We pack UPS and battery cabinets for four-post 19-inch racks, and they are too heavy to hang from their front ears. Each needs a pair of adjustable support rails; this request is for the left-hand rail, and the right-hand one will mirror it.

1. Volume: 20,000 left-hand rails a year.
2. Rack: EIA-310, 2U. Square 9.5 mm holes lie 6.35, 22.23 and 38.1 mm up each 44.45 mm unit. Hole columns are 465.1 mm apart, with 450 mm clear between posts.
3. Depth: customers set the facing sides of the front and rear posts anywhere from 630 to 790 mm apart.
4. Screws: we supply M5 countersunk rack screws with toothed cone washers that centre in the square holes. The cabinet's ears lie flat on the front posts and also need M5 threads, at holes 1 and 6 or 2 and 5 of the 2U.
5. Cabinet: 430 to 438 mm wide, 85 to 86 mm high, flat underneath, slid in from the front. Its centre of mass is 200 to 300 mm behind the front posts.
6. Load: 95 kg a pair with no lasting set. The cabinet's edge may drop 2 mm at most at any post setting.
7. Side push: 250 N on a rail, anywhere along it, must not let the cabinet fall off either rail.
8. Height: rail and cabinet stay within their own 2U (88.9 mm), loaded or not.
9. Fitting: length is set by hand without tools, and the rail must not come apart in the fitter's hands.
10. Earth: all main metal parts bonded to the rack, below 0.1 ohm, without a loose wire, and with a place at the rear for an earth braid.
11. Surroundings: dry indoor rooms; black.
12. Mass: 2.2 kg a rail at most.
13. Price: 9 euros a rail ex works, tooling apart.

# The design

**What the rack and the cabinet leave free**

At 95 kg a pair, one rail carries 95 × 9.81 / 2 = 466 N. It must also stand 250 N sideways. I make the range 610 to 813 mm (24 to 32 inches), which leaves at least 20 mm to spare at each end.

Height is the tightest limit. An 86 mm cabinet in 88.9 mm leaves 2.9 mm for whatever lies under it and for all clearances. Width is next: the posts leave 6 mm on each side of a 438 mm cabinet.

**One rail for every post setting**

A one-piece rail fits one post setting, so the range would need a stock of lengths. I use two members that telescope. Each is nearly as long as the shortest setting allows, 595 mm in front and 594 mm behind. At 610 mm the front member still clears the rear flange by 13 mm. At 813 mm the two overlap by 376 mm.

The front member carries the cabinet on a ledge. The rear member runs between the front member's web and the cabinet, and shows the cabinet a smooth face. With the rear member outside the web, the lock's inner ends would lie on the side where the cabinet slides.

Both flanges lie between the posts. A flange on the front of the post would hold the cabinet's ears 2 mm off it.

**A ledge in 2.9 mm**

The ledge is 2 mm sheet with its top 42 mm below mid-height. Its underside is at 44 mm, and the boundary at 44.45 mm. An 86 mm cabinet then reaches 44 mm above mid-height.

The ledge is 32 mm wide from the web. The pair leaves 440.1 mm between broad faces, so a 430 mm cabinet pushed against one rail moves 10.1 mm off the other. It still has 32 − 5.5 − 10.1 = 16.4 mm of ledge there. The ledge runs from 10 to 440 mm behind the front post, well past the rearmost centre of mass.

**Strong upright, slender sideways**

Upright, the web is a deep beam. Even with all 466 N at the middle of 813 mm, the moment is 94,700 Nmm. At the relief behind the ledge the web is 74 mm high, with a modulus of 2 × 74² / 6 = 1,825 mm³, which gives about 52 MPa.

Sideways is harder. At full extension each member is alone for about 219 mm from its post. A push of 250 N where the overlap begins makes 250 × 219 × 594 / 813 = 40,000 Nmm, and a flat strip 87 × 2 mm would see 40,000 / 58 = 690 MPa. So neither member stays flat:

- The front member has open hems, the ledge and four beads, each 200 × 22 mm at the base and 5 mm high. The rear beads bridge the relief between the ledge and the lower hem.
- The rear member is a shallow hat section, 78 mm high and 5.5 mm deep from the web to its broad face.

The load on the ledge also twists the web. I estimate up to 310 MPa in the front flange's bend at 120% of rated load, with the load at the ledge's tip. Mild pressing steel would yield, so both members are S355. In 1.5 mm sheet that stress would rise by (2/1.5)² to about 550 MPa. In 2.5 mm sheet the rail would weigh about 2.3 kg, over the limit.

**Hems as the slide**

The rear member's 2 mm runners slide in hems 3.2 mm wide inside, 0.6 mm free on each side. Powder coat of 60 to 120 µm on both faces leaves 0.36 to 0.48 mm. The top hem is 551 mm long. The lower one can start only behind the ledge, and is 150 mm long. No bearings or separate guides are needed, which serves the price.

**A lock that is also the stop**

A spring pin in a row of holes would fit only certain depths, and the posts can be anywhere. I clamp by friction instead: two M4 studs pass through long slots in the web, with wing nuts on the outside. Inside the hat each stud sits in a square weld nut 3.5 mm high. The nut fills the gap to the web, so tightening does not pull the hat in.

Each slot is 207 mm long: 203 mm of travel plus the 4 mm stud. Its ends stop the studs at 610 and 813 mm, with or without wing nuts. The locks are 265 mm apart, which leaves 58 mm of web between the slots.

The locks are loaded most at the shortest setting. With the centre of mass at 300 mm, the rear post then takes 466 × 300 / 610 = 229 N, and the rear lock 229 × 504 / 265 = 436 N. If friction gives way, the stud meets the slot's edge after 0.25 mm and bears on it with 436 / (4 × 2) = 55 MPa.

**Threads beside a bend**

The hole column lies 7 mm from the web's inner face. An M5 nut, 8 mm across flats, would run into the front flange's bend, so its six holes are tapped in the sheet. The rear flange has the same six threads. At 3 Nm a screw pulls about 3 kN, or roughly 100 MPa of shear in the thread. Two screws hold each flange, and the cabinet's ears use the other pair at the front.

**Earth through the joints**

Paint would insulate the slide. Strips 10 mm wide along the long slots stay bare, and toothed washers and unplated weld nuts bear on them. The flange threads are bare too, and the rack screws' toothed washers bond them to the posts. A bare pad round the rear flange's middle holes takes the braid.

**Making 20,000 a year**

At this volume and price, progressive dies pay; a turret punch and press brake would suit a few thousand. The dies ask for one thickness throughout, reliefs where hems and ledge end, blanked corners of at least 1 mm radius, and beads clear of the bends. The nearest bead is 7.4 mm from a hem's bend. The flanges are tapped after bending, because the front threads end only 0.9 mm from the bend.

Weld nuts (DIN 928), set screws as studs (ISO 4026, M4 × 16), toothed washers (DIN 6797 A) and wing nuts (DIN 315) are bought, the last three with black-passivated zinc.

**Order of assembly**

1. Stamp both members and tap the flanges.
2. Projection-weld the nuts into the hat; the broad face stays smooth.
3. Mask threads and earth faces, then powder coat the members apart.
4. Slide the rear member into the hems from the rear end.
5. Screw the studs in through the slots with thread locker. Studs welded on earlier could not pass the closed slots.
6. Fit washers and wing nuts, run the full travel, close and tighten.

**Check against the brief**

1. Volume: met, with dies.
2. Rack pattern: met; six holes over 76.2 mm on both flanges.
3. Depth: met, 610 to 813 mm.
4. Screws and ears: met, with M5 threads at all six holes.
5. Cabinet: met. There is 440.1 mm between the rails, so a 438 mm cabinet must be centred to about 1 mm to pass the rear members' square noses, and a 445 mm case will not go in.
6. Load: to be tested. I estimate a drop of 0.5 mm at the cabinet's edge, and about 1.3 mm with a rear-heavy cabinet and slipped locks.
7. Side push: to be tested. At 250 N and full extension I estimate a bow of 7.4 mm, or 8.7 mm if the locks slip, against about 16 mm of ledge. The two corners of the rear member's neck yield locally in this case. The cabinet's ears must be screwed to the posts.
8. Height: met unloaded (the rail is 87.5 mm high); missed under load. At 95 kg and full extension I estimate that the ledge's tip dips 0.8 mm past the boundary, and 1.6 mm in the worst case. It may touch a full-height unit below. The cabinet itself stays inside. Only 0.45 mm is free above an 86 mm cabinet, so the ledge cannot simply go up. I ask the buyer: can the top of the unit below stay 2 mm under the boundary, where an 86 mm cabinet on these rails stays only 0.45 mm under it, or can the cabinets come down to 84 mm, so that I can raise the ledge by 2 mm?
9. Fitting: met. The wing nuts are not captive, but take 14 turns to come off.
10. Earth: to be tested.
11. Surroundings: black is met on the two members where they are powder coated, and on the studs, washers and wing nuts, but missed on the members' bare strips and on the rear flange's bare pad. The fasteners lie on the outer side, where plain zinc plating would show bright, so theirs is black-passivated, and the earth test must be run with them. The bare strips and the pad rely on a dry room. Paint on them would break the bond, so I ask the buyer whether they may stay bright.
12. Mass: met, 1.85 kg.
13. Price: not costed. One sheet thickness, dies, hems as guides and standard fasteners serve it.

The model that follows still has the ledge at 42 mm below mid-height. Release waits for the buyer's answers on height, which may alter the dies, and on the bright strips and pad; for the load, side-push and earth tests, the last with black fasteners; and for the costing.

design.py (build123d, millimetres) builds the pieces and their assembly, and ends with product, the parts list, where each made piece names the folder of its shop programs. Its other words: bodies: what moves as one, the first standing still; joins: how the copies of a body hold; joints: a tree, each at 0 in the pose drawn; after: joints that move first; holds_by: the pair that keeps a setting, or hand, or load; stops: copies that meet at the end of a range; order: each copy with the way it comes from, and how far; show: about six seconds of the product at work; stands: false if it is held, hung or bolted down; mounted: what a wall, door or bench holds; comes_out: pulls right out; carries: the load of its use; yearly: how many are made in a year; spec: the ratings, loads, sizes and flows of such a product; tools: tool points with their payload.

FILE: design.py
"""Telescoping 2U support rail for a 19-inch rack. In each member, x runs from front to rear and the cabinet lies toward -y."""
from math import radians, tan

from build123d import *

# Sheet
STEEL = "structural steel S355"
T = 2
BEND_R = 0.8 * T                   # inside, at every bend; a hem is twice this wide inside
CORNER_R = 1                       # least radius of a blanked corner

# Depth over the flanges
DEPTH = 685
DEPTH_MIN, DEPTH_MAX = 610, 813    # 24 to 32 inches

# Flanges: they bolt to the posts of a 19-inch rack, EIA-310, 2U
U, U_HOLE_PITCH = 44.45, 15.875
RACK_HOLES = [side * U / 2 + step * U_HOLE_PITCH for side in (-1, 1) for step in (-1, 0, 1)]
RACK_THREAD, RACK_PITCH = 5, 0.8   # M5, tapped in the sheet: 3 Nm loads the thread with 3 kN, and it strips at 7
HOLE_Y = 7                         # from the web's inner face; the flanges lie between the posts
FLANGE_W, FLANGE_H = 15, 87
EAR_Y, EAR_R, EAR_TIP_R = T + BEND_R, 4, 1.5

# Front member: a slotted and beaded web with two open hems and the ledge
FRONT_L, FRONT_H = 595, 84         # over the hems
WEB_H = 74.5                       # where the web has a bare edge
HEM_START, HEM_DEPTH = 44, 8
LEDGE_START, LEDGE_END, LEDGE_W = 10, 440, 32
LEDGE_TOP = -42
LEDGE_CHAMFER, LEDGE_R = 7, 2
RELIEF_W, RELIEF_Z = 5, -36        # between the ledge and the lower hem
RELIEF_R = 2                       # at both ends of the ledge
SLOT_X, SLOT_Z, SLOT_L, SLOT_W = 53, 15, 55, 6.5
BEAD_X, BEAD_Z = (220, 450), 20    # beads, pressed outward, stiffen the web sideways; the rear pair bridges the relief
BEAD_L, BEAD_W, BEAD_R, BEAD_H = 190, 12, 4, 5    # their flat tops and their height
HEM_Z = FRONT_H / 2 - BEND_R - T   # where the hems leave the web
HEM_LEG = HEM_DEPTH - BEND_R - T
LEDGE_Z = LEDGE_TOP + BEND_R       # where the ledge leaves it
LOWER_HEM_START = LEDGE_END + RELIEF_W
HEMS = [(HEM_START, 1), (LOWER_HEM_START, -1)]
LEDGE = [(LEDGE_START, LEDGE_CHAMFER - LEDGE_W, LEDGE_R), (LEDGE_START + LEDGE_CHAMFER, -LEDGE_W, LEDGE_R), (LEDGE_END, -LEDGE_W, CORNER_R)]    # x, y, radius
BEADS = [(side * BEAD_Z, x) for x in BEAD_X for side in (-1, 1)]    # z, x

# Rear member: a hat section whose two runners slide in the hems
REAR_L = 594
REAR_H = 78                        # over the runners
NUT_AF, NUT_H = 7, 3.5             # a weld nut's body, without its projections, fills the hat and bears on the web
HAT_DEPTH = T + NUT_H              # from the web to the broad face; a pair of rails leaves 440 for a cabinet of 430 to 438
RUNNER_GAP = BEND_R - T / 2        # to the web and to the hem's leg, before coating
RUNNER_Z, JOGGLE_ANGLE = 33, 40    # where a runner turns toward the face, and how steeply
JOGGLE = HAT_DEPTH - T - RUNNER_GAP
FACE_Z = RUNNER_Z - JOGGLE / tan(radians(JOGGLE_ANGLE))
NECK_H = 55                        # of the face, where it turns into the flange
RUNNER_SETBACK = 5                 # from the flange's outer face
RUNNER_R = 2                       # leads the runners into the hems

# Upper halves of the flanges' outlines as y, z, radius: from the inside of the bend, round the ear
FRONT_FLANGE = [(T, WEB_H / 2, 0), (EAR_Y, WEB_H / 2, CORNER_R), (EAR_Y, FLANGE_H / 2, EAR_R), (FLANGE_W, FLANGE_H / 2, EAR_TIP_R)]
REAR_FLANGE = [(T - HAT_DEPTH, NECK_H / 2, 0), (0, NECK_H / 2, CORNER_R), (0, FLANGE_H / 2, EAR_TIP_R), (FLANGE_W, FLANGE_H / 2, EAR_R)]

# Lock: wing nuts clamp the web against weld nuts in the hat, on studs that run in two long slots
LOCK_D, LOCK_PITCH, STUD_L = 4, 0.7, 16
LOCKS = [90, 355]                  # behind the rear member's nose, at mid height
LOCK_SLOT_W = 4.5                  # closer than the runners' play, so that the studs keep the runners' edges off the hems' curves
WASHER_BORE, WASHER_D, WASHER_T = 4.3, 8, 0.5
WING_SPAN, WING_H, WING_T, WING_R = 20, 10.4, 1.6, 3
HUB_D, HUB_TOP_D, HUB_H = 8, 6.4, 5.2

# Earth: toothed washers and weld nuts bear on bare strips along the long slots, and bond the members. The rack screws'
# toothed cone washers bond the flanges' bare threads to the posts; a pad round the rear flange's middle holes takes a braid
BARE_W = 10

# Slots as x, z, overall length and width; the ends of the long ones stop the studs
SHORT_SLOTS = [(SLOT_X, side * SLOT_Z, SLOT_L, SLOT_W) for side in (-1, 1)]
LONG_SLOTS = [((DEPTH_MIN + DEPTH_MAX) / 2 - REAR_L + x, 0, DEPTH_MAX - DEPTH_MIN + LOCK_D, LOCK_SLOT_W) for x in LOCKS]

ON_FLOOR = (Align.CENTER, Align.CENTER, Align.MIN)


def outline(corners):
    """A flat outline from its corners as x, y, radius."""
    with BuildSketch() as shape:
        Polygon(*[corner[:2] for corner in corners], align=None)
        for x, y, radius in corners:
            if radius:
                fillet(shape.vertices().sort_by_distance((x, y, 0))[0], radius)
    return shape.sketch


def bend(centre, radius, start, angle):
    """The section of a bend, by its inside radius."""
    with BuildSketch() as section:
        with BuildLine():
            CenterArc(centre, radius + T / 2, start, angle)
        trace(line_width=T)
    return section.sketch


def flange(corners, way):
    """A flange with six tapped holes: the post's face is x = 0, and the sheet lies along way."""
    with BuildPart() as part:
        with BuildSketch(Plane.YZ):
            add(outline([(y, -z, r) for y, z, r in corners] + corners[::-1]))
        extrude(amount=T, dir=(way, 0, 0))
        split(bisect_by=Plane.ZX.offset(corners[0][0] + BEND_R))    # the flat begins where the bend ends
        with Locations(*[Plane.YZ.shift_origin((0, HOLE_Y, z)) for z in RACK_HOLES]):
            Hole(RACK_THREAD / 2)
    return part.part


def make_front_member():
    """Origin: the post's face, the web's inner face, mid height."""
    root, edge = T + BEND_R, WEB_H / 2
    with BuildPart() as part:
        # Web
        with BuildSketch(Plane.XZ):
            add(outline([(root, -edge, 0), (LEDGE_START, -edge, RELIEF_R), (LEDGE_START, LEDGE_Z, 0), (LEDGE_END, LEDGE_Z, 0),
                         (LEDGE_END, RELIEF_Z, RELIEF_R), (LOWER_HEM_START, RELIEF_Z, RELIEF_R), (LOWER_HEM_START, -HEM_Z, 0), (FRONT_L, -HEM_Z, 0),
                         (FRONT_L, HEM_Z, 0), (HEM_START, HEM_Z, 0), (HEM_START, edge, CORNER_R), (root, edge, 0)]))
            for x, z, length, width in SHORT_SLOTS + LONG_SLOTS:
                with Locations((x, z)):
                    SlotOverall(length, width, mode=Mode.SUBTRACT)
        extrude(amount=T, dir=(0, 1, 0))
        # Beads
        for y, mode in ((T, Mode.ADD), (0, Mode.SUBTRACT)):
            with BuildSketch(Plane.ZX.offset(y)):
                with Locations(*BEADS):
                    RectangleRounded(BEAD_W + 2 * BEAD_H, BEAD_L + 2 * BEAD_H, BEAD_R + BEAD_H)
            extrude(amount=BEAD_H, taper=45, mode=mode)
        # Flange
        with BuildSketch():
            add(bend((root, root), BEND_R, 180, 90))
        extrude(amount=edge, both=True)
        add(flange(FRONT_FLANGE, 1))
        # Hems
        for start, side in HEMS:
            with BuildSketch(Plane.YZ.offset(start)):
                add(bend((-BEND_R, side * HEM_Z), BEND_R, 0, side * 180))
            extrude(amount=FRONT_L - start, dir=(1, 0, 0))
            with BuildSketch(Plane.XZ.offset(2 * BEND_R)):
                top, tip = side * HEM_Z, side * (HEM_Z - HEM_LEG)
                add(outline([(start, top, 0), (start, tip, CORNER_R), (FRONT_L, tip, CORNER_R), (FRONT_L, top, 0)]))
            extrude(amount=T, dir=(0, -1, 0))
        # Ledge
        with BuildSketch(Plane.YZ.offset(LEDGE_START)):
            add(bend((-BEND_R, LEDGE_Z), BEND_R, 0, -90))
        extrude(amount=LEDGE_END - LEDGE_START, dir=(1, 0, 0))
        with BuildSketch(Plane.XY.offset(LEDGE_TOP)):
            add(outline([(LEDGE_START, -BEND_R, 0), *LEDGE, (LEDGE_END, -BEND_R, 0)]))
        extrude(amount=T, dir=(0, 0, -1))
    return part.part


def make_rear_member():
    """Origin: the post's face, the front web's inner face, mid height."""
    root, runner_y, face_y = T + BEND_R, -RUNNER_GAP - T / 2, T / 2 - HAT_DEPTH
    half = [(face_y, FACE_Z), (runner_y, RUNNER_Z), (runner_y, REAR_H / 2)]
    with BuildPart() as part:
        # Hat section
        with BuildSketch(Plane.YZ.offset(-REAR_L)):
            with BuildLine():
                FilletPolyline(*[(y, -z) for y, z in half[::-1]], *half, radius=BEND_R + T / 2)
            trace(line_width=T)
        extrude(amount=REAR_L - RUNNER_SETBACK, dir=(1, 0, 0))
        runner_ends = part.edges().filter_by(Axis.Y).group_by(Axis.Z)
        fillet(runner_ends[0] + runner_ends[-1], RUNNER_R)
        # Neck and flange
        with BuildSketch(Plane.XZ.offset(HAT_DEPTH)):
            with Locations((-RUNNER_SETBACK, 0)):
                Rectangle(2 * (RUNNER_SETBACK - root), NECK_H + 2 * CORNER_R)
            with Locations(*[(0, side * (NECK_H / 2 + T)) for side in (-1, 1)]):
                RectangleRounded(2 * RUNNER_SETBACK, 2 * T, CORNER_R, mode=Mode.SUBTRACT)
        extrude(amount=T, dir=(0, 1, 0))
        with BuildSketch():
            add(bend((-root, root - HAT_DEPTH), BEND_R, 270, 90))
        extrude(amount=NECK_H / 2, both=True)
        add(flange(REAR_FLANGE, -1))
    return part.part


def make_weld_nut():
    """DIN 928 M4 as welded, its projections spent: it stands on z = 0."""
    with BuildPart() as part:
        Box(NUT_AF, NUT_AF, NUT_H, align=ON_FLOOR)
        Hole(LOCK_D / 2)
    return part.part


def make_stud():
    """ISO 4026 M4 x 16, run lightly home in its weld nut with thread locker; its socket is left out"""
    with BuildPart() as part:
        Cylinder(LOCK_D / 2, STUD_L, align=(Align.CENTER, Align.CENTER, Align.MAX))
        chamfer(part.edges().sort_by(Axis.Z)[0], LOCK_PITCH / 2)
    return part.part


def make_toothed_washer():
    """DIN 6797 A M4: the teeth round its rim are left out"""
    with BuildPart() as part:
        Cylinder(WASHER_D / 2, WASHER_T, align=ON_FLOOR)
        Hole(WASHER_BORE / 2)
    return part.part


def make_wing_nut():
    """DIN 315 M4: it bears on z = 0."""
    tip = (WING_SPAN / 2 - WING_R, WING_H - WING_R)
    with BuildPart() as part:
        Cone(HUB_D / 2, HUB_TOP_D / 2, HUB_H, align=ON_FLOOR)
        with BuildSketch(Plane.YZ):
            Polygon((0, WING_T), (HUB_TOP_D / 2, WING_T), (tip[0] + WING_R / 2, tip[1] - WING_R / 2), tip, (0, HUB_H - WING_T), align=None)
            with Locations(tip):
                Circle(WING_R)
            mirror(about=Plane.YZ)
        extrude(amount=WING_T / 2, both=True)
        Hole(LOCK_D / 2)
    return part.part


# In the rack: +y runs from the front post to the rear post, and the cabinet lies toward +x
MID = T - LEDGE_TOP
REARWARD, OUTWARD = (0, 0, 90), (0, -90, 0)
LOCK_AT = [DEPTH - REAR_L + x for x in LOCKS]

if __name__ == "__main__":
    weld_nut, stud, washer, wing_nut = make_weld_nut(), make_stud(), make_toothed_washer(), make_wing_nut()
    assembly = Compound(children=[
        Location((0, 0, MID), REARWARD) * make_front_member(),  # Front member-1
        Location((0, DEPTH, MID), REARWARD) * make_rear_member(),  # Rear member-1
        *[Location((NUT_H, y, MID), OUTWARD) * weld_nut for y in LOCK_AT],  # Weld nut
        *[Location((NUT_H - STUD_L, y, MID), OUTWARD) * stud for y in LOCK_AT],  # Stud
        *[Location((-T, y, MID), OUTWARD) * washer for y in LOCK_AT],  # Toothed washer
        *[Location((-T - WASHER_T, y, MID), OUTWARD) * wing_nut for y in LOCK_AT],  # Wing nut
    ])

# On this rail and its mirror image. Two countersunk screws, which centre in the post's square holes, hold each flange
# at holes 1 and 6 or 2 and 5; the cabinet's ears are screwed into the other pair
RATED_KG = 95
LOAD, SIDE_LOAD = round(RATED_KG * 9.81 / 2), 250
SLACK = {"lock 1": 360, "lock 2": 360}
NUT_RUN = STUD_L - NUT_H - T - WASHER_T    # until a wing nut leaves its stud

product = {
    "name": "Telescoping 2U rack support rail",
    "yearly": 20000,
    "pieces": {    # the black paint is a powder coat; on studs, toothed washers and wing nuts it stands for black-passivated zinc
        "Front member": {"folder": "front_member", "material": STEEL, "finish": "black paint"},
        "Rear member": {"folder": "rear_member", "material": STEEL, "finish": "black paint"},
        "Weld nut": {"bought": "DIN 928 M4 square weld nut, unplated", "material": "cold-heading steel C10C", "finish": "black paint", "grams": 1,
                     "threads": [{"male": False, "d": LOCK_D, "pitch": LOCK_PITCH, "from": [0, 0, NUT_H], "to": [0, 0, 0]}]},
        "Stud": {"bought": f"ISO4026 M4x{STUD_L}", "material": "steel", "finish": "black paint"},
        "Toothed washer": {"bought": "DIN 6797 A M4 toothed lock washer", "material": "spring steel", "finish": "black paint", "grams": 0.1},
        "Wing nut": {"bought": "DIN315 M4", "material": "steel", "finish": "black paint"},
    },
    "bodies": {"front": ["Front member-1"],
               "rear": ["Rear member-1", "Weld nut-1", "Weld nut-2", "Stud-1", "Stud-2", "Toothed washer-1", "Toothed washer-2"],
               "nut 1": ["Wing nut-1"], "nut 2": ["Wing nut-2"]},
    "joins": [[f"Weld nut-{n}", "Rear member-1", "weld"] for n in (1, 2)],    # projection welds, which leave the broad face smooth
    "joints": [{"name": "depth", "type": "slide", "on": "front", "moves": "rear", "at": [0, LOCK_AT[0], MID], "axis": [0, 1, 0],
                "range": [DEPTH_MIN - DEPTH, DEPTH_MAX - DEPTH], "after": SLACK, "holds_by": ["Toothed washer-1", "Front member-1"]},
               *[{"name": f"lock {n}", "type": "screw", "on": "rear", "moves": f"nut {n}", "at": [0, y, MID], "axis": [-1, 0, 0],
                  "pitch": LOCK_PITCH, "range": [0, round(360 * NUT_RUN / LOCK_PITCH)], "comes_out": True} for n, y in enumerate(LOCK_AT, 1)]],
    "stops": [*[{"joint": "depth", "at": end - DEPTH, "between": ["Stud-1", "Front member-1"]} for end in (DEPTH_MIN, DEPTH_MAX)],
              *[{"joint": f"lock {n}", "at": 0, "between": [f"Wing nut-{n}", f"Toothed washer-{n}"]} for n in (1, 2)]],
    "order": [{"group": "slider", "steps": [{"put": ["Rear member-1"]}, {"put": ["Weld nut-1", "Weld nut-2"], "from": [-1, 0, 0], "travel": 30}]},
              {"put": ["Front member-1"]},
              {"put": ["@slider"], "from": [0, 1, 0], "travel": FRONT_L},
              *[{"put": [f"{piece}-1", f"{piece}-2"], "from": [-1, 0, 0], "travel": 30} for piece in ("Stud", "Toothed washer", "Wing nut")]],
    "show": [{"move": SLACK, "seconds": 1},
             {"move": {"depth": DEPTH_MAX - DEPTH}, "seconds": 1.5},
             {"move": {"depth": DEPTH_MIN - DEPTH}, "seconds": 1.8},
             {"move": {"depth": 0}, "seconds": 0.8},
             {"move": {"lock 1": 0, "lock 2": 0}, "seconds": 1}],
    "carries": [{"on": ["Front member-1"], "newtons": LOAD}],
    "stands": False,
    "mounted": ["Front member-1", "Rear member-1"],    # by their flanges only; the rack screws are left out
    "spec": {"size": [None, DEPTH, FLANGE_H / 2 - LEDGE_TOP + T], "grams": 1850, "rated_kg": RATED_KG,
             "mates": [["Front member-1", "rack 19 rail"], ["Rear member-1", "rack 19 rail"]],
             "swap": {"pull": [1, 0, 0], "grip": "Front member-1", "tools": True},    # unscrewed from the posts, it comes away into the empty bay
             # the cabinet bears along the whole ledge; here at its middle
             "loads": [{"on": "Front member-1", "newtons": LOAD, "way": [0, 0, -1],
                        "at": [(HAT_DEPTH + LEDGE_W) / 2, (LEDGE_START + LEDGE_END) / 2, MID + LEDGE_TOP]},
                       {"on": "Rear member-1", "newtons": SIDE_LOAD, "way": [-1, 0, 0], "at": [HAT_DEPTH, DEPTH / 2, MID]}]},
}
